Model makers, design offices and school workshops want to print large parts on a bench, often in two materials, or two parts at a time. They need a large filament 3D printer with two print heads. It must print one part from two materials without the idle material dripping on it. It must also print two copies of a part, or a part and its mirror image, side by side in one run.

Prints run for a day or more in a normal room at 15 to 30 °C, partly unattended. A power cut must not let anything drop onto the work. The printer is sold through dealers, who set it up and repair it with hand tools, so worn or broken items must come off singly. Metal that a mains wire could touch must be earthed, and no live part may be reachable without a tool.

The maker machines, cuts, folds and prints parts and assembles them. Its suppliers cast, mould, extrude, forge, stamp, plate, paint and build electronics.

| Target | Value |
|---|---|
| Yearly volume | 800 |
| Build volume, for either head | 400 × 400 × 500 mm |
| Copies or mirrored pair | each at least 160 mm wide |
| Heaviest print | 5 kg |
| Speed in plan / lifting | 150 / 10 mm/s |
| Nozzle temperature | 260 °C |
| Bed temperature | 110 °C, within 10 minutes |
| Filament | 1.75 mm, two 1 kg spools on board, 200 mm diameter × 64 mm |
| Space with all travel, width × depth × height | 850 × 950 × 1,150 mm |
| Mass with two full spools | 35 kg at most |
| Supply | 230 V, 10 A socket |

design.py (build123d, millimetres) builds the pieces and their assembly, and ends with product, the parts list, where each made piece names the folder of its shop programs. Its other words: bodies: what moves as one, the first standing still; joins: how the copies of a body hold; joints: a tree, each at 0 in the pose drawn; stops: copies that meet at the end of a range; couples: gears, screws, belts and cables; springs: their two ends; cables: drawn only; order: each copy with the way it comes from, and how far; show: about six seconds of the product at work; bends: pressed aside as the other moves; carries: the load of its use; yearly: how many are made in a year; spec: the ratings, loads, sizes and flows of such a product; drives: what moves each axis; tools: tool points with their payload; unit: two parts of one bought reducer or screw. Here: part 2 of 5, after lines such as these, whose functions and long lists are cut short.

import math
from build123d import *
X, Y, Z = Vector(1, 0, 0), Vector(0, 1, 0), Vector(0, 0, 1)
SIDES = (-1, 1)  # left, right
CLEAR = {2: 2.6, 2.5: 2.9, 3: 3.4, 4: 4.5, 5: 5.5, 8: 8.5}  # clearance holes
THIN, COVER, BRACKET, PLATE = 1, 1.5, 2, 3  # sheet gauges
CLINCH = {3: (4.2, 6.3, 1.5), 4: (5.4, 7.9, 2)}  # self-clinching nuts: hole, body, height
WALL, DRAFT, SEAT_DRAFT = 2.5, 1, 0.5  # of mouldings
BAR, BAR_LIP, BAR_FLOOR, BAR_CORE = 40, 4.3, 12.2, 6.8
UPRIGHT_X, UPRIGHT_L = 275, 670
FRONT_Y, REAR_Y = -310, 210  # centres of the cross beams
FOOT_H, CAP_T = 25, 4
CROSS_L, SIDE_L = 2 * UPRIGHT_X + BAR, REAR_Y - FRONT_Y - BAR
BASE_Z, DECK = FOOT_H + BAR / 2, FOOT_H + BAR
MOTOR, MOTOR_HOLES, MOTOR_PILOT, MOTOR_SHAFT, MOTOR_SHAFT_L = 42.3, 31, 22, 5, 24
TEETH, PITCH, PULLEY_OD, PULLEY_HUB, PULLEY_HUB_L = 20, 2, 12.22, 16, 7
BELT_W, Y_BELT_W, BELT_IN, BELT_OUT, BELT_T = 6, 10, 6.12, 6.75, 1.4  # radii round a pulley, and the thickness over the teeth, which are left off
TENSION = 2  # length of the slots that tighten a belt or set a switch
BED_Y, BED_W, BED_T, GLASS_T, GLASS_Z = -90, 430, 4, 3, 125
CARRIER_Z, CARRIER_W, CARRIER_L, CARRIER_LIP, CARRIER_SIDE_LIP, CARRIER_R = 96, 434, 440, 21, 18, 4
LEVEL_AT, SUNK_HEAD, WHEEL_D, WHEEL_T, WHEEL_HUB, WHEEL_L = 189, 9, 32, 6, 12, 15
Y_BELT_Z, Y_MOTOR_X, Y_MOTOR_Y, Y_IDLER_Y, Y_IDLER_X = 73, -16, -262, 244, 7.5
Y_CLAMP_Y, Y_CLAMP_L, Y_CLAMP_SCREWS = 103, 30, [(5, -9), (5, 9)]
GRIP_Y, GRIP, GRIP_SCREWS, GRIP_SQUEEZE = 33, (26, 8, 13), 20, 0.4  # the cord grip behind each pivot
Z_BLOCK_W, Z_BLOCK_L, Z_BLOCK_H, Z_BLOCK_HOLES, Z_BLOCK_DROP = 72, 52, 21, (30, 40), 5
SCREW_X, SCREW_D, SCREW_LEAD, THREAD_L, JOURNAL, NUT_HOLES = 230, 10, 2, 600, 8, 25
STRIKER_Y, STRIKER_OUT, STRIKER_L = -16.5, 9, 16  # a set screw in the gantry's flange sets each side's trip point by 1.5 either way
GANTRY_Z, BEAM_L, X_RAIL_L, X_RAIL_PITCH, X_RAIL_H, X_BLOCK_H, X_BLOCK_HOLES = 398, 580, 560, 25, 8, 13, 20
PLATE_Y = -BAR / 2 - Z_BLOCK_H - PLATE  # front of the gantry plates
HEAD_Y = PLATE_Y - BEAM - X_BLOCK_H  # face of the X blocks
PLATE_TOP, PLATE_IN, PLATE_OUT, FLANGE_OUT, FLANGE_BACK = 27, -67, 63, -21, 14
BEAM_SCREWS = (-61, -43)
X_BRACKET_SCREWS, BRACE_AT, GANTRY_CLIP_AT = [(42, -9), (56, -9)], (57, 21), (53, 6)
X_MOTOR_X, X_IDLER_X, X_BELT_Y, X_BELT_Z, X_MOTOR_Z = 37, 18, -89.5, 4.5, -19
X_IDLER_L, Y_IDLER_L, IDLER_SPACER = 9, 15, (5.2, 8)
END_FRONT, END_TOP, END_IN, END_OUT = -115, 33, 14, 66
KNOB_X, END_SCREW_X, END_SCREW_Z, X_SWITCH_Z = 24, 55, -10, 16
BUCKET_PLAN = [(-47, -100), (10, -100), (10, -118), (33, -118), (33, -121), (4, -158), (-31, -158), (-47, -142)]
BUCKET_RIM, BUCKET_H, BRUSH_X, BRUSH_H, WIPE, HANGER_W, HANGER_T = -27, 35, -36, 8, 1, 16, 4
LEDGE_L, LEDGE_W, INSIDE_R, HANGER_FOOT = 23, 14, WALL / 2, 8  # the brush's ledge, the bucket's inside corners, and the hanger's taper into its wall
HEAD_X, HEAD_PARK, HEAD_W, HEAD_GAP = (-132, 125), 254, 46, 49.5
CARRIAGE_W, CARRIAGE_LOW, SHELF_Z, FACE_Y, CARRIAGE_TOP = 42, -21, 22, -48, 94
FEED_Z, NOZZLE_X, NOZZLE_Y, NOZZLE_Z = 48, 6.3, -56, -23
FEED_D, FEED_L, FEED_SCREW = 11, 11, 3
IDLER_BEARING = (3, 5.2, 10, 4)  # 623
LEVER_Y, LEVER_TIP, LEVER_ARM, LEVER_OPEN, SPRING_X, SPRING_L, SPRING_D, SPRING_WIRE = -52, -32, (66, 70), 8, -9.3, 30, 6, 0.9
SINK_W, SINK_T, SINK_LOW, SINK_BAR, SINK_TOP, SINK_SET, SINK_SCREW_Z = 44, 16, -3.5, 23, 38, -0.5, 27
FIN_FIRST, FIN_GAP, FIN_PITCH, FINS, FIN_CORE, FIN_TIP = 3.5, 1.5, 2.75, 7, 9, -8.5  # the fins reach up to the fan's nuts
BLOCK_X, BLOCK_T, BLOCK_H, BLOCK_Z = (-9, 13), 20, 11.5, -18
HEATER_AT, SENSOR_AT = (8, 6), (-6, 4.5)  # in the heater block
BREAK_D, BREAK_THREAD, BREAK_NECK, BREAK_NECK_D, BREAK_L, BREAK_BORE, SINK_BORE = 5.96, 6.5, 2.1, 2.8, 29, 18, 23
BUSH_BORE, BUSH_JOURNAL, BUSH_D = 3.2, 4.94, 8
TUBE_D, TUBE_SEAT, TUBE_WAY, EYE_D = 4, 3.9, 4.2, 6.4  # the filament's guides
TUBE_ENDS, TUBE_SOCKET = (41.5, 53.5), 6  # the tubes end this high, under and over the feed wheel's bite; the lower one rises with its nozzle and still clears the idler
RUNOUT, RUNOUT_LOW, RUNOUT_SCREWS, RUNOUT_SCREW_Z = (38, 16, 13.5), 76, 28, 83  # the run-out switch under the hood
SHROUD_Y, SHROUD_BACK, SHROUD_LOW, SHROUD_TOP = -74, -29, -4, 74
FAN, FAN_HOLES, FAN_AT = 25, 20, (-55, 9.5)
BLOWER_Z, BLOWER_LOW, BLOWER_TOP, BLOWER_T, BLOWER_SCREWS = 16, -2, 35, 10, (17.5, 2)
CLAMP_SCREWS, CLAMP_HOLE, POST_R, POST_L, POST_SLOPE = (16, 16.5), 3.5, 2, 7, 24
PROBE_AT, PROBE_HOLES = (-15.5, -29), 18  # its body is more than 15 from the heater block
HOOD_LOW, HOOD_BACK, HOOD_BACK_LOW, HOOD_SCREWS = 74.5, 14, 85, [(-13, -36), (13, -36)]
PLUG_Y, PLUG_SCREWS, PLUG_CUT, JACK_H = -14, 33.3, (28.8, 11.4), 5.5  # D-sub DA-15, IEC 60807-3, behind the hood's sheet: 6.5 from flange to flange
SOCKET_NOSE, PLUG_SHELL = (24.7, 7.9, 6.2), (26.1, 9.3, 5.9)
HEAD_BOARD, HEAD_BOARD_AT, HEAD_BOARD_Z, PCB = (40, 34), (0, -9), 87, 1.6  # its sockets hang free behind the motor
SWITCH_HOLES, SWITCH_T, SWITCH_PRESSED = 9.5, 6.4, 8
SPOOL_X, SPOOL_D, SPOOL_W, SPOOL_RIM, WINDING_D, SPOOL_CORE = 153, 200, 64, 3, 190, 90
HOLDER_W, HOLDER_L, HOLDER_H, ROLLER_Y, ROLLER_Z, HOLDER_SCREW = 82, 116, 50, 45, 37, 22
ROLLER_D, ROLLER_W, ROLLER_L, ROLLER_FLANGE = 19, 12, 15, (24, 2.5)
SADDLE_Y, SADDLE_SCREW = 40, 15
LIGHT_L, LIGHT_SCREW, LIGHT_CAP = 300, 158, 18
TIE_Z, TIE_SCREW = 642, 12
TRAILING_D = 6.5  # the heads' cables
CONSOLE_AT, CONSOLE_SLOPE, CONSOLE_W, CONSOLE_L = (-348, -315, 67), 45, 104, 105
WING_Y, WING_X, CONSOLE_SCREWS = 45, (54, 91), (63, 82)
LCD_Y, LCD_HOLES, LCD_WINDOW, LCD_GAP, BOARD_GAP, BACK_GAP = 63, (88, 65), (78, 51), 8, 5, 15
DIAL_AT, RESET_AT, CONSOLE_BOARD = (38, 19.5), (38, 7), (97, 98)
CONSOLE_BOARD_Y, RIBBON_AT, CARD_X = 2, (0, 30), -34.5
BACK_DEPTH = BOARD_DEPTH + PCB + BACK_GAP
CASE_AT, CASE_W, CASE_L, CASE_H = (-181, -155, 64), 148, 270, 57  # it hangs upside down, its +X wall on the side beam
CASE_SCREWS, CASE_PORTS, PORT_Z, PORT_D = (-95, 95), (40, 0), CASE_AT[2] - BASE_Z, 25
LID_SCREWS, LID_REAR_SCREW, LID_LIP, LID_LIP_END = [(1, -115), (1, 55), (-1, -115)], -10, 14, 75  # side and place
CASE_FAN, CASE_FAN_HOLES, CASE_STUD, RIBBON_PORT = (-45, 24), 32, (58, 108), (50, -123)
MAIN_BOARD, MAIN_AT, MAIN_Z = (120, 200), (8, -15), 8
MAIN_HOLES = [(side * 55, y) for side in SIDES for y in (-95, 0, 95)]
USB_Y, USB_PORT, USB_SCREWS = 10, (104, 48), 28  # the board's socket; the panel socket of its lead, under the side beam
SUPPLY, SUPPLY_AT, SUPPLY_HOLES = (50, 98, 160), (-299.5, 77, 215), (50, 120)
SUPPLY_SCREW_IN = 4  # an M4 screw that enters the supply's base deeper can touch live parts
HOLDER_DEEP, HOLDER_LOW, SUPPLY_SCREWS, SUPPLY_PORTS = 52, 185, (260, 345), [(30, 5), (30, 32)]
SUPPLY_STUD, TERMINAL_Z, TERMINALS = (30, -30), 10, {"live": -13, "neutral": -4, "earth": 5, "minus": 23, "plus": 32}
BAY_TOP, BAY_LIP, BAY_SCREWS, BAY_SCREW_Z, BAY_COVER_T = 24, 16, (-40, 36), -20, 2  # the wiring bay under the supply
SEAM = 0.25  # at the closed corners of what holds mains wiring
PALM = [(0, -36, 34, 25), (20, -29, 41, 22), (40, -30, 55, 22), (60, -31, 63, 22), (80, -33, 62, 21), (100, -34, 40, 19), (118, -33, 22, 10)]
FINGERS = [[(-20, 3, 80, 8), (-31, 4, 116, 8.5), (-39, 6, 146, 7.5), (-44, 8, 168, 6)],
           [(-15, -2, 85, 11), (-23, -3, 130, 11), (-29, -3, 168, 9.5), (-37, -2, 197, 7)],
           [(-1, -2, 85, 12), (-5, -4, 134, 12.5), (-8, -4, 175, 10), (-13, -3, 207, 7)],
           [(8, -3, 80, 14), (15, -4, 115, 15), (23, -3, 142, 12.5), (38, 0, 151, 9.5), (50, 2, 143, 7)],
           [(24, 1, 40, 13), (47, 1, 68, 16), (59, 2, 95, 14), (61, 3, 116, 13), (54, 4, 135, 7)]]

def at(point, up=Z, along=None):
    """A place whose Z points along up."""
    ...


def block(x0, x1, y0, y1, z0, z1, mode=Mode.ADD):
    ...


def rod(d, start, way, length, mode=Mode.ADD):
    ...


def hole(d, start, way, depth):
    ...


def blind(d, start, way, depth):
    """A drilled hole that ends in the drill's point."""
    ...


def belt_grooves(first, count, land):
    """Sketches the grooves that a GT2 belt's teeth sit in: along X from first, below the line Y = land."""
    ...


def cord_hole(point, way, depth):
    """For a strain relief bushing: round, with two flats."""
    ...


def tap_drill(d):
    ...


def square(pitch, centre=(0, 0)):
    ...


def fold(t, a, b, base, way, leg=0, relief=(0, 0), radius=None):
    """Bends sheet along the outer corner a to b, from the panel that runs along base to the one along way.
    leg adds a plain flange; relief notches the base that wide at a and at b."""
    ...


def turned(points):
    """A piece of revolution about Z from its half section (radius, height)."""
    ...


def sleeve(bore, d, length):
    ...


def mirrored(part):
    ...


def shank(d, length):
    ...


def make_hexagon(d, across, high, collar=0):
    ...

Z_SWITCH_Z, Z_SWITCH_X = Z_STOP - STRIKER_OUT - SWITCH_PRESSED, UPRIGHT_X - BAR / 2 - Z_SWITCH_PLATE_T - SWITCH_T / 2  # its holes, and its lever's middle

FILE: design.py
PLATE_Z = GLASS_Z - GLASS_T - BED_T  # underside of the bed plate
BED_SPRING = (12, 1.6, PLATE_Z - CARRIER_Z - PLATE)  # outside, wire, fitted length


def make_bed_spring():
    return sleeve(BED_SPRING[0] - 2 * BED_SPRING[1], BED_SPRING[0], BED_SPRING[2])


def make_levelling_wheel():
    r, hub = WHEEL_D / 2, WHEEL_HUB / 2
    return turned([(2, 0), (r - 0.5, 0), (r, 0.5), (r, WHEEL_T - 0.5), (r - 0.5, WHEEL_T), (hub, WHEEL_T), (hub, WHEEL_L - 0.5), (hub - 0.5, WHEEL_L), (2, WHEEL_L)])


def make_y_clamp():
    """Hangs under the carrier. Both ends of the belt are pushed sideways into its toothed slit, seven teeth each."""
    belt, edge = Y_BELT_Z - CARRIER_Z, Y_BELT_W / 2 + 0.1
    with BuildPart() as clamp:
        with BuildSketch():
            with Locations((5, 0)):
                RectangleRounded(22, Y_CLAMP_L, 1)
        extrude(amount=belt)
        block(-6, edge, -Y_CLAMP_L, Y_CLAMP_L, belt + BELT_IN - 0.05, belt + BELT_OUT + 0.1, Mode.SUBTRACT)
        extrude(Plane.YZ.offset(edge) * belt_grooves(-6.5 * PITCH, 14, belt + BELT_IN), edge + 6, -X, mode=Mode.SUBTRACT)
        for x, y in Y_CLAMP_SCREWS:
            hole(2.3, (x, y, 0), -Z, 12)
    return clamp.part


# ---------------------------------------------------------------- gantry
Z_BLOCK_SCREWS = square(Z_BLOCK_HOLES, (0, -Z_BLOCK_DROP))


def make_gantry_plate_right():
    nut = SCREW_X - UPRIGHT_X
    with BuildPart() as plate:
        with BuildSketch(Plane.XZ.offset(-PLATE_Y)) as outline:
            Polygon((PLATE_IN, PLATE_TOP), (PLATE_IN, -10), (-36, -10), (-36, -35), (36, -35), (52, X_MOTOR_Z), (PLATE_OUT, X_MOTOR_Z), (PLATE_OUT, PLATE_TOP), align=None)
            fillet(outline.vertices().group_by(Axis.Y)[0].sort_by(Axis.X)[0], 14)
            with Locations(*Z_BLOCK_SCREWS, *[(x, 0) for x in BEAM_SCREWS]):
                Circle(CLEAR[5] / 2, mode=Mode.SUBTRACT)
            for centres, d in ((X_BRACKET_SCREWS, CLEAR[4]), ([BRACE_AT], CLEAR[3]), ([GANTRY_CLIP_AT], CLINCH[4][0])):
                with Locations(*centres):
                    Circle(d / 2, mode=Mode.SUBTRACT)
        extrude(amount=-PLATE)
        fold(PLATE, (PLATE_IN, PLATE_Y, PLATE_TOP), (FLANGE_OUT, PLATE_Y, PLATE_TOP), -Z, Y, FLANGE_BACK - PLATE_Y, (0, PLATE))
        hole(16.5, (nut, 0, PLATE_TOP), -Z, PLATE)
        for side in SIDES:
            hole(CLEAR[4], (nut + side * NUT_HOLES / 2, 0, PLATE_TOP), -Z, PLATE)
        hole(3, (Z_SWITCH_X - UPRIGHT_X, STRIKER_Y, PLATE_TOP), -Z, PLATE)
    return plate.part


def make_gantry_plate_left():
    return mirrored(make_gantry_plate_right())


def make_x_motor_bracket_right():
    """Carries a motor in slots and the other belt's idler; its tongue is the head's stop."""
    t, stop, edge = BRACKET, HEAD_PARK + CARRIAGE_W / 2 - UPRIGHT_X, X_IDLER_X - 7
    with BuildPart() as bracket:
        with BuildSketch(Plane.XY.offset(X_MOTOR_Z)):
            Polygon((PLATE_OUT, END_FRONT), (PLATE_OUT, PLATE_Y), (22, PLATE_Y), (22, -52), (edge, -70), (stop, -70), (stop, -84), (edge, -84), (edge, -102), (16, -108), (16, END_FRONT), align=None)
            with Locations((X_MOTOR_X, X_BELT_Y)):
                SlotCenterToCenter(TENSION, MOTOR_PILOT + 0.5, mode=Mode.SUBTRACT)
            with Locations(*square(MOTOR_HOLES, (X_MOTOR_X, X_BELT_Y))):
                SlotCenterToCenter(TENSION, CLEAR[3], mode=Mode.SUBTRACT)
            with Locations((X_IDLER_X, X_BELT_Y)):
                Circle(2.5, mode=Mode.SUBTRACT)
        extrude(amount=t)
        fold(t, (22, PLATE_Y, X_MOTOR_Z), (PLATE_OUT, PLATE_Y, X_MOTOR_Z), -Y, Z, leg=18)
        fold(t, (16, END_FRONT, X_MOTOR_Z), (PLATE_OUT, END_FRONT, X_MOTOR_Z), Y, Z, leg=16)
        for x, z in X_BRACKET_SCREWS:
            hole(CLINCH[4][0], (x, PLATE_Y, z), -Y, t)
        for x, d in ((KNOB_X, 4), (END_SCREW_X, 3)):
            hole(CLINCH[d][0], (x, END_FRONT, END_SCREW_Z), Y, t)
    return bracket.part


def make_x_motor_bracket_left():
    return mirrored(make_x_motor_bracket_right())


X_SWITCH_X = HEAD_PARK + HEAD_W / 2 + SWITCH_PRESSED - UPRIGHT_X


def make_end_cover_right():
    """Its rear tab is screwed to the gantry plate, so that it braces the motor bracket; the home switch is set in its slots."""
    t, front, low = COVER, END_FRONT - COVER, X_MOTOR_Z + 2
    with BuildPart() as cover:
        with BuildSketch(Plane.XZ.offset(-front)):
            Polygon((END_IN, low), (END_OUT, low), (END_OUT, END_TOP), (END_IN, END_TOP), (END_IN, 26), (X_SWITCH_X - 4.5, 26), (X_SWITCH_X - 4.5, 6), (END_IN, 6), align=None)
            with Locations((X_MOTOR_X + 3, 6)):
                SlotOverall(22, 7, rotation=90, mode=Mode.SUBTRACT)
            for x, d in ((KNOB_X, 4), (END_SCREW_X, 3)):
                with Locations((x, END_SCREW_Z)):
                    Circle(CLEAR[d] / 2, mode=Mode.SUBTRACT)
            with Locations(*[(X_SWITCH_X, X_SWITCH_Z + side * SWITCH_HOLES / 2) for side in SIDES]):
                SlotCenterToCenter(TENSION, CLEAR[2], mode=Mode.SUBTRACT)
        extrude(amount=-t)
        fold(t, (END_IN, front, END_TOP), (END_OUT - 2 * t, front, END_TOP), -Z, Y, PLATE_Y + PLATE - front, (0, 2 * t))
        fold(t, (END_OUT, front, low), (END_OUT, front, END_TOP - 2 * t), -X, Y, PLATE_Y - front, (0, 2 * t))
        fold(t, (END_OUT, PLATE_Y, BRACE_AT[1] - 9), (END_OUT, PLATE_Y, END_TOP - 2 * t), -Y, -X, 16, (t, 0))
        hole(CLINCH[3][0], (BRACE_AT[0], PLATE_Y, BRACE_AT[1]), -Y, t)
    return cover.part


def make_end_cover_left():
    return mirrored(make_end_cover_right())


def idler_spacer_length(side):
    return -side * X_BELT_Z - X_IDLER_L / 2 - X_MOTOR_Z - BRACKET


def make_long_spacer():
    return sleeve(*IDLER_SPACER, idler_spacer_length(-1))


def make_short_spacer():
    return sleeve(*IDLER_SPACER, idler_spacer_length(1))


BRUSH_Z, BRUSH_PEG = NOZZLE_Z + WIPE - BRUSH_H, (5, 3)


def make_bucket_right():
    """Its inside corners are rounded with half the wall; outside it keeps its crisp facets."""
    front, brush = END_FRONT - COVER, (BRUSH_X - 4, HEAD_Y + NOZZLE_Y)
    low, top, lean = BUCKET_RIM - BUCKET_H, END_SCREW_Z + 7, math.tan(math.radians(DRAFT))
    rim = Plane.XY.offset(BUCKET_RIM)
    with BuildPart() as room:  # drawn one radius small and then grown, which rounds all its corners
        with BuildSketch(rim.offset(WALL)):
            Polygon(*BUCKET_PLAN[::-1], align=None)
            offset(amount=-WALL - INSIDE_R / math.cos(math.radians(DRAFT)))
        extrude(amount=INSIDE_R - BUCKET_H)
        draft(room.faces().filter_by(Plane.XY, reverse=True), rim, -DRAFT)
        with BuildSketch(Plane.XY.offset(low)):  # ledge for the brush
            with Locations(brush):
                RectangleRounded(LEDGE_L + 2 * INSIDE_R, LEDGE_W + 2 * INSIDE_R, WALL + INSIDE_R)
        extrude(amount=BRUSH_Z + INSIDE_R - low, taper=DRAFT, mode=Mode.SUBTRACT)
        offset(amount=INSIDE_R)
    with BuildPart() as hollow:  # under the ledge
        with BuildSketch(Plane.XY.offset(low)):
            with Locations(brush):
                Rectangle(LEDGE_L - 2 * WALL, LEDGE_W - 2 * WALL)
        extrude(amount=BRUSH_Z - WALL - low, taper=DRAFT)
        fillet(hollow.edges() - hollow.edges().group_by(Axis.Z)[0], INSIDE_R)
    with BuildPart() as bucket:
        with BuildSketch(rim):
            Polygon(*BUCKET_PLAN[::-1], align=None)
        extrude(amount=-BUCKET_H, taper=DRAFT)
        fillet(bucket.edges().sort_by_distance((*BUCKET_PLAN[2], BUCKET_RIM - BUCKET_H / 2))[0], INSIDE_R)  # the nook behind it
        add([room.part, hollow.part], mode=Mode.SUBTRACT)
        with Locations((BRUSH_X, brush[1], BRUSH_Z - WALL / 2)):
            Box(*BRUSH_PEG, WALL, mode=Mode.SUBTRACT)
        high, side = top - BUCKET_RIM, HANGER_W / 2
        hanger = [(BUCKET_RIM - HANGER_FOOT, side - HANGER_FOOT * lean, HANGER_T / 2, HANGER_T), (BUCKET_RIM, side, 0, HANGER_T),  # height, half width, back, face
                  (top, side - high * lean, 0, HANGER_T - high * math.tan(math.radians(SEAT_DRAFT)))]
        loft([Face(Wire.make_polygon([(KNOB_X + i * w, front - y, z) for i, y in ((-1, back), (1, back), (1, face), (-1, face))])) for z, w, back, face in hanger], ruled=True)
        for x in (KNOB_X - 5, KNOB_X + 5):  # ribs under the motor bracket, against turning
            with BuildSketch(Plane.XZ.offset(-front)):
                with Locations((x, BUCKET_RIM)):
                    Rectangle(3, X_MOTOR_Z - 0.1 - BUCKET_RIM, align=(Align.CENTER, Align.MIN))
            extrude(amount=-5.5, taper=DRAFT)
        hole(CLEAR[4], (KNOB_X, front, END_SCREW_Z), -Y, HANGER_T)
    return bucket.part


def make_bucket_left():
    return mirrored(make_bucket_right())


def make_brush():
    """The nozzle sweeps through the tips of its soft fins; its barbed peg is pushed through the bucket's ledge."""
    long, half = BRUSH_PEG[0], BRUSH_PEG[1] / 2
    with BuildPart() as brush:
        block(-7, 7, -6, 6, 0, 1.5)
        with GridLocations(3, 1, 5, 1):
            Box(1, 11, BRUSH_H, align=(Align.CENTER, Align.CENTER, Align.MIN))
        with BuildSketch(Plane.YZ):
            Polygon((0, 0), (0, -WALL - 2), (half - 0.3, -WALL - 2), (half + 0.5, -WALL), (half, -WALL), (half, 0), align=None)
            mirror(about=Plane.YZ)
        extrude(amount=long / 2, both=True)
    return brush.part


def make_thumb_screw():
    return turned([*shank(4, 10), (2, 0), (7, 0), (7, 4), (6, 6), (3.5, 7.5), (0, 8)])


# ---------------------------------------------------------------- heads
def d_shape(wide, high):
    """A D-sub's outline, whose sides lean by 10 degrees."""
    r = 0.3 * high
    with BuildSketch() as shape:
        Trapezoid(wide - 2 * r, high - 2 * r, 80)
        offset(amount=r)
    return shape.sketch


def make_carriage():
    t, w = BRACKET, CARRIAGE_W / 2
    with BuildPart() as carriage:
        block(-w, w, -t, 0, CARRIAGE_LOW, SHELF_Z + t)
        fold(t, (-w, 0, SHELF_Z + t), (w, 0, SHELF_Z + t), -Z, -Y, leg=-FACE_Y)
        fold(t, (-w, FACE_Y, SHELF_Z), (w, FACE_Y, SHELF_Z), Y, Z, leg=CARRIAGE_TOP - SHELF_Z)
        fold(t, (-w, FACE_Y, CARRIAGE_TOP), (w, FACE_Y, CARRIAGE_TOP), -Z, Y, leg=20)
        block(-7, 7, -9, 0, 14, SHELF_Z + t, Mode.SUBTRACT)  # the leads' way to the rear
        for x, z in square(X_BLOCK_HOLES):
            hole(CLEAR[3], (x, 0, z), -Y, t)
        for x, z in square((2 * CLAMP_SCREWS[0], 2 * CLAMP_SCREWS[1])):
            hole(CLAMP_HOLE, (x, 0, z), -Y, t)
        for side in SIDES:
            hole(CLINCH[3][0], (PROBE_AT[0], PROBE_AT[1] + side * PROBE_HOLES / 2, SHELF_Z), Z, t)
            hole(CLINCH[3][0], (side * RUNOUT_SCREWS / 2, FACE_Y, RUNOUT_SCREW_Z), Y, t)
        hole(8, (0, FACE_Y, RUNOUT_LOW - 1), Y, t)  # the run-out switch's lead
        hole(MOTOR_PILOT + 0.5, (0, FACE_Y, FEED_Z), Y, t)
        for x, z in square(MOTOR_HOLES, (0, FEED_Z)):
            hole(CLEAR[3], (x, FACE_Y, z), Y, t)
        for x, y in HOOD_SCREWS:
            hole(CLINCH[3][0], (x, y, CARRIAGE_TOP), -Z, t)
    return carriage.part


def make_hood():
    """Carries the head's socket and board. The short rear skirt leaves the board's sockets open to a finger."""
    w, top, corner = HEAD_W / 2, CARRIAGE_TOP + THIN, 2 * THIN
    with BuildPart() as hood:
        with BuildSketch(Plane.XY.offset(top)):
            with Locations((0, SHROUD_Y)):
                Rectangle(HEAD_W, HOOD_BACK - SHROUD_Y, align=(Align.CENTER, Align.MIN))
            with Locations((0, PLUG_Y)):
                add(d_shape(*PLUG_CUT), mode=Mode.SUBTRACT)
            with Locations(*[(side * PLUG_SCREWS / 2, PLUG_Y) for side in SIDES]):
                Circle(1.6, mode=Mode.SUBTRACT)
            with Locations(*HOOD_SCREWS):
                Circle(CLEAR[3] / 2, mode=Mode.SUBTRACT)
            with Locations((-NOZZLE_X, NOZZLE_Y), (NOZZLE_X, NOZZLE_Y)):  # for the filament's eye, of a left or a right head
                Circle(EYE_D / 2, mode=Mode.SUBTRACT)
        extrude(amount=-THIN)
        for side, y, low in zip(SIDES, (SHROUD_Y, HOOD_BACK), (HOOD_LOW, HOOD_BACK_LOW)):
            fold(THIN, (side * w, SHROUD_Y + corner, top), (side * w, HOOD_BACK - corner, top), -side * X, -Z, top - HOOD_LOW, (corner, corner))
            fold(THIN, (corner - w, y, top), (w - corner, y, top), -side * Y, -Z, top - low, (corner, corner))
    return hood.part


def make_runout_switch():
    """Y = 0 is the nozzle's plane. The filament comes straight from the front of its spool, enters by a funnel and leaves through the tube in the socket."""
    r, high = 1.1, RUNOUT[2]
    with BuildPart() as switch:
        Box(*RUNOUT, align=(Align.CENTER, Align.CENTER, Align.MIN))
        with Locations((NOZZLE_X, 0, 0)):
            add(turned([(0, 0), (TUBE_SEAT / 2, 0), (TUBE_SEAT / 2, TUBE_SOCKET), (r, TUBE_SOCKET), (r, high - 3), (2.5, high), (0, high)]), mode=Mode.SUBTRACT)
        for side in SIDES:
            hole(CLEAR[3], (side * RUNOUT_SCREWS / 2, -RUNOUT[1] / 2, RUNOUT_SCREW_Z - RUNOUT_LOW), Y, RUNOUT[1])
    return switch.part


TUBE_Z = BLOCK_Z + BLOCK_H - BREAK_THREAD + BREAK_L - BREAK_BORE  # the floor of the tube's seat in the heat break


def make_tube(length):
    """PTFE, with its upper mouth countersunk."""
    r = TUBE_D / 2
    return turned([(1, 0), (r, 0), (r, length), (r - 0.2, length), (1, length - 1.5)])


def make_filament_eye():
    r, catch = EYE_D / 2, -THIN - 0.05
    with BuildPart() as eye:
        add(turned([(2.2, -5), (r - 0.3, -5), (r + 0.4, catch), (r - 0.05, catch), (r - 0.05, 0), (4, 0), (4, 1.2), (2.2, 1.2), (1.6, 0.6), (2.2, 0)]))
        for turn in (0, 90):
            with Locations(Location((0, 0, -2.5), (0, 0, turn))):
                Box(10, 1, 5, mode=Mode.SUBTRACT)
    return eye.part


SHROUD_SCREW, SHROUD_TAP = 4, 6.5  # each side screw stands this far off the nozzle's plane, in a thread this deep


def make_shroud():
    w, notch = HEAD_W / 2, LEVER_ARM[0] - (HEAD_W / 2 + MOTOR_HOLES / 2) * math.tan(math.radians(LEVER_OPEN))
    with BuildPart() as shroud:
        block(-w, w, SHROUD_Y, SHROUD_Y + THIN, SHROUD_LOW, SHROUD_TOP)
        for side in SIDES:
            fold(THIN, (side * w, SHROUD_Y, SHROUD_LOW), (side * w, SHROUD_Y, SHROUD_TOP), -side * X, Y, SHROUD_BACK - SHROUD_Y)
            hole(2.4, (side * BLOWER_SCREWS[0], SHROUD_Y, BLOWER_SCREWS[1]), Y, THIN)
        hole(4.5, (0, SHROUD_Y, BLOWER_Z), Y, THIN)  # the blower's lead
        with BuildSketch(Plane.YZ):
            with Locations((LEVER_Y - 3, notch)):
                Rectangle(30, 20, align=(Align.MIN, Align.MIN))  # the lever's way out, and its stop
            for k, long in zip(range(-2, 3), (13, 19, 21, 19, 13)):
                with Locations((FAN_AT[0], FAN_AT[1] + 4 * k)):
                    SlotOverall(long, 2.5)
            with Locations((NOZZLE_Y, SINK_SET)):
                Circle(1.75)  # the key's way to the screw that sets the nozzle's height
            with Locations(*[(FAN_AT[0] + side * FAN_HOLES / 2, FAN_AT[1] - side * FAN_HOLES / 2) for side in SIDES]):
                Circle(CLEAR[2.5] / 2)
        extrude(amount=w, both=True, mode=Mode.SUBTRACT)
        for side in SIDES:
            hole(CLEAR[3], (side * w, NOZZLE_Y + side * SHROUD_SCREW, SINK_SCREW_Z), -side * X, THIN)
    return shroud.part


def make_heat_sink():
    """The bar takes the motor's lower screws and the spring; the finned stem holds the heat break, in heat-conducting paste. Y = 0 is the nozzle's plane."""
    half, seat = SINK_T / 2, LEVER_Y - NOZZLE_Y
    with BuildPart() as sink:
        block(-SINK_W / 2, SINK_W / 2, -half, half, SINK_BAR, SINK_TOP)
        block(FIN_TIP, NOZZLE_X + half, -half, half, SINK_LOW, SINK_BAR)
        with BuildSketch(*[Plane.XY.offset(FIN_FIRST + k * FIN_PITCH) for k in range(FINS)]):
            with Locations((NOZZLE_X, 0)):
                Circle(SINK_W / 2)
                Circle(FIN_CORE / 2, mode=Mode.SUBTRACT)
        extrude(amount=FIN_GAP, mode=Mode.SUBTRACT)
        hole(TUBE_WAY, (NOZZLE_X, 0, SINK_TOP), -Z, SINK_TOP - SINK_LOW)
        blind(6, (NOZZLE_X, 0, SINK_LOW), Z, SINK_BORE)
        hole(3, (NOZZLE_X + half, 0, SINK_SET), -X, half)
        for side in SIDES:
            hole(CLEAR[3], (side * MOTOR_HOLES / 2, -half, FEED_Z - MOTOR_HOLES / 2), Y, SINK_T)
            hole(SPRING_D + 0.2, (SPRING_X, side * seat, SINK_TOP), -Z, 2)
            hole(3, (side * SINK_W / 2, side * SHROUD_SCREW, SINK_SCREW_Z), -side * X, SHROUD_TAP)
            blind(tap_drill(3), (side * SINK_W / 2, side * SHROUD_SCREW, SINK_SCREW_Z), -side * X, SHROUD_TAP + 2)
    return sink.part


def make_heater_block():
    with BuildPart() as piece:
        block(*BLOCK_X, -BLOCK_T / 2, BLOCK_T / 2, 0, BLOCK_H)
        hole(6, (0, 0, 0), Z, BLOCK_H)
        for (x, z), d in ((HEATER_AT, 6), (SENSOR_AT, 3)):
            hole(d, (x, -BLOCK_T / 2, z), Y, BLOCK_T)
            hole(3, (x, 0, 0), Z, z)
    return piece.part


def make_sock():
    with BuildPart() as sock:
        block(BLOCK_X[0] - 1, BLOCK_X[1] + 1, -BLOCK_T / 2 - 1, BLOCK_T / 2 + 1, -1, BLOCK_H + 1)
        block(*BLOCK_X, -BLOCK_T / 2, BLOCK_T / 2, 0, BLOCK_H, Mode.SUBTRACT)
        block(*BLOCK_X, 0.5 - BLOCK_T / 2, BLOCK_T / 2 - 0.5, 0, BLOCK_H + 1, Mode.SUBTRACT)  # between the lips that hook over the block
        hole(8.5, (0, 0, 0), -Z, 1)
        for x, z in (HEATER_AT, SENSOR_AT):
            hole(4, (x, -BLOCK_T, z), Y, 2 * BLOCK_T)
    return sock.part


def make_heat_break():
    """The neck's wall of 0.4 passes 4.8 W from a block at 260 C if the shank above it stays at 50 C, which a test must show."""
    neck, seat, r, thin = BREAK_THREAD + BREAK_NECK, BREAK_L - BREAK_BORE, BREAK_D / 2, BREAK_NECK_D / 2
    return turned([(1, 0), (2.4, 0), (3, 0.6), (3, BREAK_THREAD), (thin, BREAK_THREAD), (thin, neck), (r, neck), (r, BREAK_L - 0.3), (r - 0.3, BREAK_L),
                   (TUBE_SEAT / 2, BREAK_L), (TUBE_SEAT / 2, seat), (1, seat - 0.6)])


def make_nozzle():
    with BuildPart() as nozzle:
        with BuildSketch(Plane.XY.offset(2)):
            RegularPolygon(3, 6, major_radius=False)
        extrude(amount=2.8)
        add(turned([(0, 0), (0.5, 0), (2.4, 2), (2.4, 5), (3, 5), (3, 10), (0, 10)]))
        add(turned([(0, 0), (0.2, 0), (0.2, 0.8), (1, 2), (1, 10), (0, 10)]), mode=Mode.SUBTRACT)
    return nozzle.part


def make_feed_wheel():
    r = FEED_D / 2
    with BuildPart() as wheel:
        add(turned([(2.5, 0), (r - 0.3, 0), (r, 0.3), (r, FEED_L - 0.3), (r - 0.3, FEED_L), (2.5, FEED_L)]))
        hole(3, (0, 0, FEED_SCREW), X, FEED_D)
    return wheel.part


IDLER_X = FEED_D / 2 + IDLER_BEARING[2] / 2
PIVOT = (MOTOR_HOLES / 2, FEED_Z + MOTOR_HOLES / 2)


def make_feeder_lever():
    """Origin: its pivot, in its middle plane."""
    idler = (IDLER_X - PIVOT[0], FEED_Z - PIVOT[1])
    low, high, tip, spring = LEVER_ARM[0] - PIVOT[1], LEVER_ARM[1] - PIVOT[1], LEVER_TIP - PIVOT[0], SPRING_X - PIVOT[0]
    with BuildPart() as lever:
        with BuildSketch(Plane.XZ):
            Polygon((tip, high), (tip, low), (spring - 1.4, low), (spring - 1.4, low - 5), (spring + 1.4, low - 5), (spring + 1.4, low), (spring + 6, low),
                    (-7, -2), (idler[0] - 4, idler[1]), (idler[0] + 4, idler[1]), (5.5, -2), (5.5, high - 2), (3.5, high), align=None)
            with Locations(idler):
                Circle(4)
                Circle(1.5, mode=Mode.SUBTRACT)
            Circle(2.5, mode=Mode.SUBTRACT)
        extrude(amount=PLATE / 2, both=True)
    return lever.part


BUSH_COLLAR = FACE_Y - LEVER_Y - PLATE / 2
BUSH_L = BUSH_COLLAR + PLATE + 0.2


def make_lever_bush():
    bore, r, step = BUSH_BORE / 2, BUSH_JOURNAL / 2, BUSH_COLLAR - 0.1
    return turned([(bore, 0), (BUSH_D / 2, 0), (BUSH_D / 2, step), (r, step), (r, BUSH_L - 0.3), (r - 0.3, BUSH_L), (bore, BUSH_L)])


def make_feeder_spring():
    return sleeve(SPRING_D - 2 * SPRING_WIRE, SPRING_D, SPRING_L)


RUN_IN, RUN_OUT = X_BELT_Y - HEAD_Y - BELT_IN, X_BELT_Y - HEAD_Y - BELT_OUT  # faces of the belts' front runs


def belt_post(grow):
    """The drop-shaped post that a belt's end is looped round, grown by so much."""
    r, y, slope = POST_R + grow, RUN_IN + BELT_T - (BELT_OUT - BELT_IN) + POST_R, math.radians(POST_SLOPE)
    with BuildSketch() as drop:
        with Locations((0, y)):
            Circle(r)
        Polygon((0, y - r), (r / math.tan(slope / 2), y - r), (r * math.sin(slope), y + r * math.cos(slope)), align=None)
    return drop.sketch


def belt_loop(play, length):
    """The end on its way round the post and back, tooth in tooth with its own run."""
    with BuildSketch() as loop:
        add(belt_post(BELT_T + play))
        with Locations((0, RUN_IN)):
            Rectangle(length, BELT_T + play, align=(Align.MIN, Align.MIN))
            Rectangle(4 * length, 4, align=(Align.CENTER, Align.MAX), mode=Mode.SUBTRACT)
    return loop.sketch


def make_x_clamp():
    """Drawn for the upper belt, and turned over for the lower. One end of the belt sits in the toothed slit; the other is looped round the post."""
    w, back, roof = CARRIAGE_W / 2, -BRACKET, X_BELT_Z + BELT_W / 2 + 0.1
    with BuildPart() as clamp:
        with BuildSketch(Plane.YZ):
            Polygon((back, 8.5), (back, 20), (-16, 20), (-23, 13), (-23, 0.3), (-10, 0.3), (-10, 8.5), align=None)
        extrude(amount=w, both=True)
        with BuildSketch():
            add(belt_loop(0.1, w))
            with Locations((0, RUN_OUT - 0.1)):
                Rectangle(2 * w, RUN_IN - RUN_OUT + 0.15, align=(Align.CENTER, Align.MIN))
            add(belt_post(0), mode=Mode.SUBTRACT)
            with Locations((POST_L, RUN_IN)):  # blunts the post
                Rectangle(4, 2, align=(Align.MIN, Align.MIN))
        extrude(amount=roof, mode=Mode.SUBTRACT)
        with BuildSketch(Plane.XY.offset(0.3)):  # the post's head, which the loop is pushed over
            add(belt_post(0.4))
            with Locations((POST_L, RUN_IN)):
                Rectangle(6, 3, align=(Align.MIN, Align.MIN), mode=Mode.SUBTRACT)
        extrude(amount=X_BELT_Z - BELT_W / 2 - 0.35)
        extrude(Rot(180, 0, 0) * belt_grooves(1.5 - w, 8, -RUN_IN), roof, Z, mode=Mode.SUBTRACT)
        block(-13.2, 13.2, back - 2.2, back, 8, 13.2, Mode.SUBTRACT)  # room for the block's screws
        block(-7, 7, -23, back, 13, 20, Mode.SUBTRACT)  # the leads' way
        for side in SIDES:
            hole(2.3, (side * CLAMP_SCREWS[0], back, CLAMP_SCREWS[1]), -Y, 12)
    return clamp.part


def make_belt_tail():
    with BuildPart() as tail:
        with BuildSketch(Plane.XY.offset(X_BELT_Z)):
            add(belt_loop(0, 33))
            add(belt_post(0), mode=Mode.SUBTRACT)
        extrude(amount=BELT_W / 2, both=True)
    return tail.part


def make_belt_crimp():
    with BuildPart() as crimp:
        block(CARRIAGE_W / 2, 32, RUN_OUT - 0.55, RUN_IN + BELT_T + 0.5, X_BELT_Z - 3.6, X_BELT_Z + 3.6)
        block(CARRIAGE_W / 2, 32, RUN_OUT - 0.05, RUN_IN + BELT_T - 0.1, X_BELT_Z - 3.03, X_BELT_Z + 3.03, Mode.SUBTRACT)
    return crimp.part


def make_blower():
    """Its back lies on Y = 0; it draws at the front and blows down."""
    w = HEAD_W / 2
    with BuildPart() as blower:
        with BuildSketch(Plane.XZ):
            with BuildLine():
                Polyline((-w, 22), (-w, BLOWER_LOW), (w, BLOWER_LOW), (w, 22))
                ThreePointArc((w, 22), (0, BLOWER_TOP), (-w, 22))
            make_face()
        extrude(amount=BLOWER_T)
        hole(34, (0, -1, BLOWER_Z), -Y, BLOWER_T - 2)
        block(-12, 12, 1 - BLOWER_T, -1, BLOWER_LOW, 8, Mode.SUBTRACT)
        hole(27, (0, -1, BLOWER_Z), -Y, BLOWER_T)
        rod(23, (0, -1, BLOWER_Z), -Y, BLOWER_T - 1.3)
        for side in SIDES:
            with Locations(at((side * BLOWER_SCREWS[0], -BLOWER_T, BLOWER_SCREWS[1]), -Y)):
                CounterBoreHole(1.2, 2.3, BLOWER_T - 4)
    return blower.part

def make_duct_left():
    """Turns the blower's air under the heater block and onto the nozzle's tip."""
    front, back, top, low, wall = SHROUD_Y - BLOWER_T, SHROUD_Y + 4, SHROUD_LOW - 0.2, NOZZLE_Z + 2, 1.2
    near, far = front + wall, SHROUD_Y - 0.2 - wall
    with BuildPart() as duct:
        with BuildSketch(Plane.XZ.offset(-back)):
            Polygon((-23, top), (-23, -13), (-12, low), (20, low), (21, top), align=None)
        extrude(amount=back - front)
        block(-21, 21, front, SHROUD_Y - 0.2, top, BLOWER_LOW)  # collar under the blower
        block(-20.8, 20.8, SHROUD_Y + THIN, back + 2, top, BLOWER_SCREWS[1] + 4)  # lip behind the shroud
        block(-12, 12, near, far, top - 4, BLOWER_LOW, Mode.SUBTRACT)
        with BuildSketch(Plane.YZ.offset(NOZZLE_X - 3)):  # the air's way, which leaves 15 degrees below level
            Polygon((near, top - wall), (near, low + 6), (near + 3, low + 2.2), (far, low + 1), (far, low), (back, low), (back, low + 2.8), (far + 1.5, low + 4), (far, low + 7), (far, top - wall), align=None)
        extrude(amount=14, both=True, mode=Mode.SUBTRACT)
        for side in SIDES:
            hole(1.7, (side * BLOWER_SCREWS[0], SHROUD_Y, BLOWER_SCREWS[1]), Y, 6)
    return duct.part


def make_duct_right():
    return mirrored(make_duct_left())


def make_probe():
    with BuildPart() as probe:
        with BuildSketch():
            SlotCenterToCenter(PROBE_HOLES, 8)
            Circle(5.75)
            with Locations((-PROBE_HOLES / 2, 0), (PROBE_HOLES / 2, 0)):
                Circle(1.6, mode=Mode.SUBTRACT)
        extrude(amount=-2.5)
        add(turned([(0, -41), (1, -41), (1, -36.5), (3, -36.5), (5.5, -31), (5.5, 0), (0, 0)]))
    return probe.part


def make_head_board():
    with BuildPart() as board:
        with BuildSketch():
            with Locations(HEAD_BOARD_AT):
                Rectangle(*HEAD_BOARD)
        extrude(amount=PCB)
    return board.part


def make_head_socket():
    """D-sub DA-15; the flange's face lies on Z = 0."""
    with BuildPart() as piece:
        with BuildSketch():
            RectangleRounded(39.2, 12.5, 1)
            with Locations(*[(side * PLUG_SCREWS / 2, 0) for side in SIDES]):
                Circle(1.5, mode=Mode.SUBTRACT)
        extrude(amount=HEAD_BOARD_Z - CARRIAGE_TOP)
        extrude(d_shape(*SOCKET_NOSE[:2]), SOCKET_NOSE[2])
    return piece.part


def make_jack_screw():
    with BuildPart() as jack:
        add(make_hexagon(3, 4.75, JACK_H))
        add(turned([*shank(3, 6), (1.5, 0), (1.6, 0), (1.6, 0.5), (0, 0.5)]))
    return jack.part


def make_plug():
    """Z = 0 is the top of the jack screws."""
    with BuildPart() as plug:
        with BuildSketch(Plane.XZ):
            Polygon((-20, 0), (20, 0), (20, 6), (13.5, 6), (13.5, 21), (7, 28), (-7, 28), (-13.5, 21), (-13.5, 6), (-20, 6), align=None)
        extrude(amount=7.5, both=True)
        with BuildSketch():
            add(d_shape(*PLUG_SHELL[:2]))
            add(d_shape(SOCKET_NOSE[0] + 0.2, SOCKET_NOSE[1] + 0.2), mode=Mode.SUBTRACT)
        extrude(amount=-PLUG_SHELL[2])
        for side in SIDES:
            hole(3.2, (side * PLUG_SCREWS / 2, 0, 0), Z, 6)
            hole(4, (side * 7, -7.5, 14 + side * 8), Y, 1.5)  # the screws that hold its two shells together
    return plug.part


def make_plug_boot():
    return turned([(0, 0), (6.8, 0), (6.8, 4), (4.8, 12), (0, 12)])


def make_plug_screw():
    return turned([*shank(3, 9.5), (1.5, 0), (2.6, 0), (2.6, 11), (2, 12), (0, 12)])


# ---------------------------------------------------------------- spools and light
def make_spool_holder():
    w, l = HOLDER_W / 2, HOLDER_L / 2
    with BuildPart() as holder:
        with BuildSketch():
            Rectangle(HOLDER_W, HOLDER_L)
            with Locations((-HOLDER_SCREW, 0), (HOLDER_SCREW, 0)):
                Circle(CLEAR[5] / 2, mode=Mode.SUBTRACT)
            with Locations((-SADDLE_SCREW, SADDLE_Y), (SADDLE_SCREW, SADDLE_Y)):
                Circle(CLINCH[3][0] / 2, mode=Mode.SUBTRACT)
        extrude(amount=BRACKET)
        with BuildSketch(Plane.YZ.offset(-w), Plane.YZ.offset(w - BRACKET)) as cheek:
            Polygon((-l, 0), (l, 0), (l, HOLDER_H), (32, HOLDER_H), (16, 20), (-16, 20), (-32, HOLDER_H), (-l, HOLDER_H), align=None)
            fillet(cheek.vertices().filter_by(lambda v: v.Y > 1), 8)
            with Locations((-ROLLER_Y, ROLLER_Z), (ROLLER_Y, ROLLER_Z)):
                Circle(CLEAR[8] / 2, mode=Mode.SUBTRACT)
        extrude(amount=BRACKET)
        for side in SIDES:
            fold(BRACKET, (side * w, -l, 0), (side * w, l, 0), -side * X, Z)
    return holder.part


def make_roller():
    """The flange keeps the spool's rim on it."""
    flange, step = ROLLER_FLANGE[0] / 2, ROLLER_W - ROLLER_FLANGE[1]
    return turned([(6.8, 0), (ROLLER_D / 2, 0), (ROLLER_D / 2, step), (flange, step), (flange, ROLLER_W), (6.8, ROLLER_W)])


def make_spool():
    r, w, core = SPOOL_D / 2, SPOOL_W / 2, SPOOL_CORE / 2
    return turned([(26, -w), (r, -w), (r, SPOOL_RIM - w), (core, SPOOL_RIM - w), (core, w - SPOOL_RIM), (r, w - SPOOL_RIM), (r, w), (26, w)])


def make_winding():
    w, turns, core = SPOOL_W / 2 - SPOOL_RIM, 18, SPOOL_CORE / 2
    ridges = [(WINDING_D / 2 - 0.3 * (1 - k % 2), -w + k * w / turns) for k in range(2 * turns + 1)]
    with BuildPart() as winding:
        with BuildSketch(Plane.XZ):
            with BuildLine():
                Spline(*ridges)
                Polyline(ridges[-1], (core, w), (core, -w), ridges[0])
            make_face()
        revolve(axis=Axis.Z)
    return winding.part


def make_cable_saddle():
    """Clamps a head's cable, which runs along Y, to the floor of its spool holder."""
    with BuildPart() as saddle:
        with BuildSketch(Plane.XZ):
            Polygon((-22, 0), (22, 0), (22, 2), (4, 10), (-4, 10), (-22, 2), align=None)
            SlotOverall(2 * (TRAILING_D - GRIP_SQUEEZE), TRAILING_D, rotation=90, mode=Mode.SUBTRACT)
        extrude(amount=12, both=True)
        with Locations((-SADDLE_SCREW, 0, 10), (SADDLE_SCREW, 0, 10)):
            CounterBoreHole(CLEAR[3] / 2, 3, 7.5)
    return saddle.part


def make_light_bar():
    with BuildPart() as light:
        with BuildSketch(Plane.YZ) as section:
            Rectangle(20, 17, align=(Align.CENTER, Align.MAX))
            fillet(section.vertices().group_by(Axis.Y)[0], 7)
        extrude(amount=LIGHT_L / 2 - LIGHT_CAP, both=True)
        with BuildSketch(Plane.YZ.offset(-LIGHT_L / 2), Plane.YZ.offset(LIGHT_L / 2 - LIGHT_CAP)) as caps:
            Rectangle(21.6, 17.8, align=(Align.CENTER, Align.MAX))
            fillet(caps.vertices().group_by(Axis.Y)[0], 7.8)
        extrude(amount=LIGHT_CAP)
        block(-LIGHT_SCREW - 7, LIGHT_SCREW + 7, -7, 7, -COVER, 0)
        for side in SIDES:
            hole(CLEAR[5], (side * LIGHT_SCREW, 0, 0), -Z, COVER)
    return light.part


def make_cable_tie(wide, high, tail):
    """A tie with a screw tab that lies on Z = 0; the cables run along X, through an opening wide by high."""
    with BuildPart() as tie:
        with BuildSketch(Plane.YZ):
            with Locations((0, BRACKET + high / 2)):
                RectangleRounded(wide + 3, high + 2 * BRACKET, high / 3 + 1)
                RectangleRounded(wide, high, high / 3, mode=Mode.SUBTRACT)
            with Locations((wide / 2, BRACKET + high)):
                Rectangle(tail, 1.5, align=(Align.MIN, Align.CENTER))
        extrude(amount=2.5, both=True)
        block(-TIE_SCREW - 6, 0, -5.5, 5.5, 0, BRACKET)
        hole(CLEAR[5], (-TIE_SCREW, 0, 0), Z, BRACKET)
    return tie.part


def make_pull_stop():
    """A tie drawn tight round a bundle just inside its grommet."""
    with BuildPart() as tie:
        add(sleeve(PORT_D - 6, PORT_D - 3.6, 3.6))
        block(-2.5, 2.5, PORT_D / 2 - 2.8, PORT_D / 2 + 1.5, 0, 5)
    return tie.part


def make_hook():
    """A small carabiner; its narrow end is at the origin and it reaches along +X."""
    with BuildPart() as hook:
        with BuildSketch():
            with BuildLine():
                Polyline((6, 6), (36, 10))
                ThreePointArc((36, 10), (46, 0), (36, -10))
                Polyline((36, -10), (6, -6))
                ThreePointArc((6, -6), (0, 0), (6, 6))
            make_face()
            with BuildLine():
                Polyline((6, 3), (36, 7))
                ThreePointArc((36, 7), (43, 0), (36, -7))
                Polyline((36, -7), (6, -3))
                ThreePointArc((6, -3), (3, 0), (6, 3))
            make_face(mode=Mode.SUBTRACT)
        extrude(amount=1.5, both=True)
    return hook.part


def finger_rings(finger, count=14):
    """Sections at even steps along a finger, and closer ones round its tip."""
    path = Edge.make_spline([Vector(p[:3]) for p in finger])
    marks = [(path.param_at_point(p[:3]), p[3]) for p in finger]
    radius = lambda u: next((r + (s - r) * (u - a) / (b - a) for (a, r), (b, s) in zip(marks, marks[1:]) if u <= b), marks[-1][1])
    rings = [(path @ (k / count), path % (k / count), radius(k / count)) for k in range(count + 1)]
    tip, way, r = rings[-1]
    return rings + [(tip + way * r * math.sin(a), way, r * math.cos(a)) for a in (0.7, 1.3)]


def make_hand_left():
    with BuildPart() as hand:
        loft([Plane.XY.offset(z) * Pos((a + b) / 2, 0) * Face(Wire.make_ellipse((b - a) / 2, deep)) for z, a, b, deep in PALM])
        for finger in FINGERS:
            loft([Face(Wire.make_circle(r, Plane(origin=p, z_dir=way, x_dir=Y - way * way.Y))) for p, way, r in finger_rings(finger)])
    return hand.part


def make_hand_right():
    return mirrored(make_hand_left())


# ---------------------------------------------------------------- console
SLOPE = math.radians(CONSOLE_SLOPE)
DOWN, FORWARD = Vector(0, -math.sin(SLOPE), -math.cos(SLOPE)), Vector(0, -math.cos(SLOPE), math.sin(SLOPE))  # as the console's face sees them
LCD_SCREWS = square(LCD_HOLES, (0, LCD_Y))
WING_H = CONSOLE_AT[2] + WING_Y * math.sin(SLOPE) - DECK


def make_console():
    t, w, apron = COVER, CONSOLE_W / 2, -CROSS_L / 2 - CAP_T - CONSOLE_AT[0]  # the apron's edge leans on the front beam's cap
    with BuildPart() as console:
        with BuildSketch() as face:
            Polygon((-w, 0), (apron, 0), (apron, 3), (w, 3), (w, WING_Y + 3), (WING_X[0], WING_Y + 3), (WING_X[0], WING_Y), (WING_X[1], WING_Y), (WING_X[1], WING_Y + 5), (w, CONSOLE_L), (-w, CONSOLE_L), align=None)
            fillet(face.vertices().group_by(Axis.Y)[-1], 4)
            with Locations((0, LCD_Y)):
                Rectangle(*LCD_WINDOW, mode=Mode.SUBTRACT)
            with Locations(*LCD_SCREWS):
                Circle(CLEAR[3] / 2, mode=Mode.SUBTRACT)
            for place, d in ((DIAL_AT, 7.5), (RESET_AT, 4.2)):
                with Locations(place):
                    Circle(d / 2, mode=Mode.SUBTRACT)
        extrude(amount=-t)
        with BuildSketch(Plane(origin=(0, 0, 0), x_dir=X, z_dir=FORWARD)):
            Polygon((-w, 0), (-w, -9), (apron, -33), (apron, 0), align=None)
        extrude(amount=-t)
        fold(t, (-w, 0, 0), (apron, 0, 0), Y, DOWN)
        knee = [Vector(x, WING_Y, 0) for x in WING_X]
        heel = [p + DOWN * WING_H - FORWARD * t for p in knee]
        fold(t, *knee, Y, DOWN, leg=WING_H)
        fold(t, *heel, -DOWN, FORWARD, leg=39)
        for x in CONSOLE_SCREWS:
            hole(CLEAR[5], Vector(x, 0, 0) + DOWN * (CONSOLE_AT[2] - DECK) - FORWARD * (FRONT_Y - CONSOLE_AT[1]), -DOWN, t)
    return console.part


def make_console_back():
    w, top, corner, leg = CONSOLE_W / 2, CONSOLE_L - 2, 2 * THIN, BACK_DEPTH + THIN - COVER - 0.3
    with BuildPart() as back:
        with BuildSketch():
            Polygon((-w, 12), (w - 3, 12), (w - 3, WING_Y), (w - 1, WING_Y), (w - 1, top), (-w, top), align=None)
            with Locations(*LCD_SCREWS):
                Circle(CLEAR[3] / 2, mode=Mode.SUBTRACT)
        extrude(amount=THIN)
        fold(THIN, (-w, 12, 0), (-w, top - corner, 0), X, Z, leg, (0, corner))
        fold(THIN, (w - 1, WING_Y, 0), (w - 1, top - corner, 0), -X, Z, leg, (0, corner))
        fold(THIN, (corner - w, top, 0), (w - 1 - corner, top, 0), -Y, Z, leg, (corner, corner))
        block(-w, THIN - w, LCD_Y - 14, LCD_Y + 14, BACK_GAP - 3, BACK_GAP + 1.5, Mode.SUBTRACT)  # SD card slot
    return back.part


def make_console_board():
    with BuildPart() as board:
        with BuildSketch():
            with Locations((0, CONSOLE_BOARD_Y)):
                Rectangle(*CONSOLE_BOARD, align=(Align.CENTER, Align.MIN))
            with Locations(*[(DIAL_AT[0], DIAL_AT[1] + side * 5.6) for side in SIDES]):  # the encoder's lugs
                SlotOverall(2.8, 1.5, mode=Mode.SUBTRACT)
            with Locations((CARD_X + 8.9, LCD_Y + 9.5)):  # the SD socket's peg
                Circle(0.8, mode=Mode.SUBTRACT)
            with Locations(*LCD_SCREWS):
                Circle(1.6, mode=Mode.SUBTRACT)
        extrude(amount=PCB)
    return board.part


def make_lcd_board():
    with BuildPart() as lcd:
        with BuildSketch():
            Rectangle(93, 70)
            with Locations(*square(LCD_HOLES)):
                Circle(1.6, mode=Mode.SUBTRACT)
        extrude(amount=-PCB)
        block(-25.4, 25.4, LCD_HOLES[1] / 2 - 1.25, LCD_HOLES[1] / 2 + 1.25, -PCB - BOARD_GAP, -PCB)  # pin header
        block(-41.5, 41.5, -26.5, 26.5, 0, 7.6)
        block(-37, 37, -21, 21, 5, 7.6, Mode.SUBTRACT)
    return lcd.part


def make_lcd_glass():
    with BuildPart() as glass:
        block(-37, 37, -21, 21, 5, 7.2)
    return glass.part


def make_encoder():
    with BuildPart() as encoder:
        block(-6, 6, -6.6, 6.6, 0, 6.5)
        rod(7, (0, 0, 6.5), Z, 7)
        hole(6.05, (0, 0, 6.5), Z, 7)
    return encoder.part


def make_encoder_shaft():
    with BuildPart() as shaft:
        rod(6, (0, 0, 6.5), Z, 20)
        block(1.5, 3, -3, 3, 16.5, 26.5, Mode.SUBTRACT)
    return shaft.part


def make_knob():
    with BuildPart() as knob:
        add(turned([(0, 17), (7, 17), (6.6, 28), (5.6, 29), (0, 29)]))
        with Locations((0, 0, 25)):
            with PolarLocations(7.2, 12):
                Cylinder(0.8, 10, mode=Mode.SUBTRACT)
        add(make_encoder_shaft(), mode=Mode.SUBTRACT)
    return knob.part


def make_reset_button():
    with BuildPart() as button:
        block(-3, 3, -3, 3, 0, 3.6)
        rod(3.4, (0, 0, 0), Z, 17)
    return button.part


# ---------------------------------------------------------------- electrics
MAIN_SCREWS = [(MAIN_AT[0] + x, MAIN_AT[1] + y) for x, y in MAIN_HOLES]


def make_case():
    """Its floor is uppermost and carries the board, so that plugs, fuse and trimmers face the lid underneath."""
    w, l, t, corner, lid_z = CASE_W / 2, CASE_L / 2, THIN, 2 * THIN, CASE_H - 7
    with BuildPart() as case:
        with BuildSketch():
            Rectangle(CASE_W, CASE_L)
            with Locations(*MAIN_SCREWS):
                Circle(2.1, mode=Mode.SUBTRACT)
            with Locations(CASE_STUD):
                Circle(2, mode=Mode.SUBTRACT)
            with Locations(RIBBON_PORT):
                RectangleRounded(34, 10, 3, mode=Mode.SUBTRACT)
        extrude(amount=t)
        for side in SIDES:
            fold(t, (side * w, corner - l, 0), (side * w, l - corner, 0), -side * X, Z, CASE_H, (corner, corner))
            fold(t, (corner - w, side * l, 0), (w - corner, side * l, 0), -side * Y, Z, CASE_H, (corner, corner))
        for y in CASE_SCREWS:  # into the side beam, and the driver's way to them
            hole(CLEAR[5], (w, y, PORT_Z), -X, t)
            hole(8, (-w, y, PORT_Z), X, t)
        hole(CLEAR[5], (CASE_PORTS[1], -l, PORT_Z), Y, t)
        for x in CASE_PORTS:
            hole(PORT_D, (x, l, PORT_Z), -Y, t)
        for side, y in LID_SCREWS:
            hole(CLINCH[3][0], (side * w, y, lid_z), -side * X, t)
        hole(CLINCH[3][0], (LID_REAR_SCREW, l, lid_z), -Y, t)
        with BuildSketch(Plane.YZ.offset(w)):  # USB-B panel socket
            with Locations(USB_PORT):
                RectangleRounded(13, 12, 1)
                with GridLocations(USB_SCREWS, 1, 2, 1):
                    Circle(CLEAR[3] / 2)
        extrude(amount=-t, mode=Mode.SUBTRACT)
        with BuildSketch(Plane.YZ.offset(-w)):  # air outlet
            with Locations((-20, 26)):
                with GridLocations(8, 1, 13, 1):
                    SlotOverall(26, 3, rotation=90)
        extrude(amount=t, mode=Mode.SUBTRACT)
        with BuildSketch(Plane.XZ.offset(-l)):  # the fan's inlet
            with Locations(*square(CASE_FAN_HOLES, CASE_FAN)):
                Circle(CLEAR[4] / 2)
            for k, long in zip(range(-3, 4), (18, 28, 34, 36, 34, 28, 18)):
                with Locations((CASE_FAN[0], CASE_FAN[1] + 5 * k)):
                    SlotOverall(long, 3)
        extrude(amount=t, mode=Mode.SUBTRACT)
    return case.part


def make_case_lid():
    """With the printer laid on its side it comes straight off the case's underside; no lead passes through it."""
    w, l, t, top = CASE_W / 2, CASE_L / 2, THIN, 1 + THIN
    with BuildPart() as lid:
        block(-w - t, w + t, -l, l + t, 1, top)
        fold(t, (-w - t, -l, top), (-w - t, l + t, top), X, -Z, LID_LIP)
        fold(t, (w + t, -l, top), (w + t, LID_LIP_END, top), -X, -Z, LID_LIP, (0, t))
        fold(t, (LID_REAR_SCREW - 12, l + t, top), (w + t, l + t, top), -Y, -Z, LID_LIP, (t, 0))
        for side, y in LID_SCREWS:
            hole(CLEAR[3], (side * w, y, -7), side * X, t)
        hole(CLEAR[3], (LID_REAR_SCREW, l, -7), Y, t)
    return lid.part


def make_usb_socket():
    """Its face lies on Z = 0."""
    with BuildPart() as piece:
        with BuildSketch():
            RectangleRounded(USB_SCREWS + 8, 14, 4)
            with GridLocations(USB_SCREWS, 1, 2, 1):
                Circle(1.5, mode=Mode.SUBTRACT)
        extrude(amount=-7)
        block(-8.5, 8.5, -7, 7, -24, 0)
        block(-4.3, 4.3, -3.9, 3.9, -9, 0, Mode.SUBTRACT)
    return piece.part


def make_main_board():
    with BuildPart() as board:
        with BuildSketch():
            Rectangle(*MAIN_BOARD)
            with Locations(*MAIN_HOLES):
                Circle(1.6, mode=Mode.SUBTRACT)
        extrude(amount=PCB)
    return board.part


SUPPLY_TAPS = square(SUPPLY_HOLES, (0, SUPPLY[2] / 2))


def make_supply():
    """Its base lies on X = 0 and its terminals are at the lower end."""
    thick, wide, high = SUPPLY
    with BuildPart() as supply:
        block(0, thick, -wide / 2, wide / 2, 0, high)
        block(8, thick, 2 - wide / 2, wide / 2 - 2, 0, 18, Mode.SUBTRACT)
        block(8, 22, -36, 36, 4, 16)
        for y, z in SUPPLY_TAPS:
            hole(4, (0, y, z), X, SUPPLY_SCREW_IN)
        with BuildSketch(Plane.YZ.offset(thick)):
            with Locations((0, 92)):
                with GridLocations(9, 40, 9, 3):
                    SlotOverall(32, 3.5, rotation=90)
        extrude(amount=-1, mode=Mode.SUBTRACT)
    return supply.part


BAY_FRONT, BAY_REAR, BAY_LOW, BAY_FACE = BAR / 2 - SUPPLY_AT[1], SUPPLY[1] / 2 + 4, HOLDER_LOW - SUPPLY_AT[2], HOLDER_DEEP - COVER


def make_supply_holder():
    """Origin: the supply's. Under the terminals it forms a wiring bay with closed corners, which is open toward +X until its cover is on."""
    t, top, corner, ends = COVER, SUPPLY[2] - 5, 2 * COVER, (BAY_FRONT + COVER + SEAM, BAY_REAR - COVER - SEAM)
    with BuildPart() as holder:
        block(-t, 0, BAY_FRONT, BAY_REAR, BAY_LOW, top)
        fold(t, (-t, BAY_FRONT, BAY_LOW + corner), (-t, BAY_FRONT, top), Y, X, HOLDER_DEEP, (corner, 0))
        fold(t, (-t, BAY_REAR, BAY_LOW + corner), (-t, BAY_REAR, BAY_TOP), -Y, X, HOLDER_DEEP, (corner, t))
        fold(t, (-t, BAY_FRONT + corner, BAY_LOW), (-t, BAY_REAR - corner, BAY_LOW), Z, X, HOLDER_DEEP, (corner, corner))
        block(1.5 * t, BAY_FACE, *ends, BAY_LOW, BAY_LOW + t)
        for y in (BAY_FRONT, BAY_REAR - t):
            block(1.5 * t, BAY_FACE, y, y + t, BAY_LOW, BAY_LOW + corner)
        fold(t, (BAY_FACE, ends[0], BAY_LOW), (BAY_FACE, ends[1], BAY_LOW), -X, Z, leg=BAY_LIP)
        for y, z in SUPPLY_TAPS:
            hole(CLEAR[4], (0, y, z), -X, t)
        for z in SUPPLY_SCREWS:
            hole(CLEAR[5], (-UPRIGHT_X - SUPPLY_AT[0], BAY_FRONT, z - SUPPLY_AT[2]), Y, t)
        for x, y in SUPPLY_PORTS:
            cord_hole((x, y, BAY_LOW), Z, t)
        for y in BAY_SCREWS:
            hole(CLINCH[3][0], (BAY_FACE, y, BAY_SCREW_Z), -X, t)
        hole(4, (*SUPPLY_STUD, BAY_LOW), Z, t)
    return holder.part


def make_terminal_cover():
    """Shuts the wiring bay, and laps over the supply's case."""
    with BuildPart() as cover:
        with BuildSketch(Plane.YZ.offset(BAY_FACE)):
            with Locations((BAY_FRONT, BAY_LOW)):
                RectangleRounded(BAY_REAR - BAY_FRONT, BAY_TOP - BAY_LOW, 2, align=Align.MIN)
            with Locations(*[(y, BAY_SCREW_Z) for y in BAY_SCREWS]):
                Circle(CLEAR[3] / 2, mode=Mode.SUBTRACT)
        extrude(amount=BAY_COVER_T)
    return cover.part
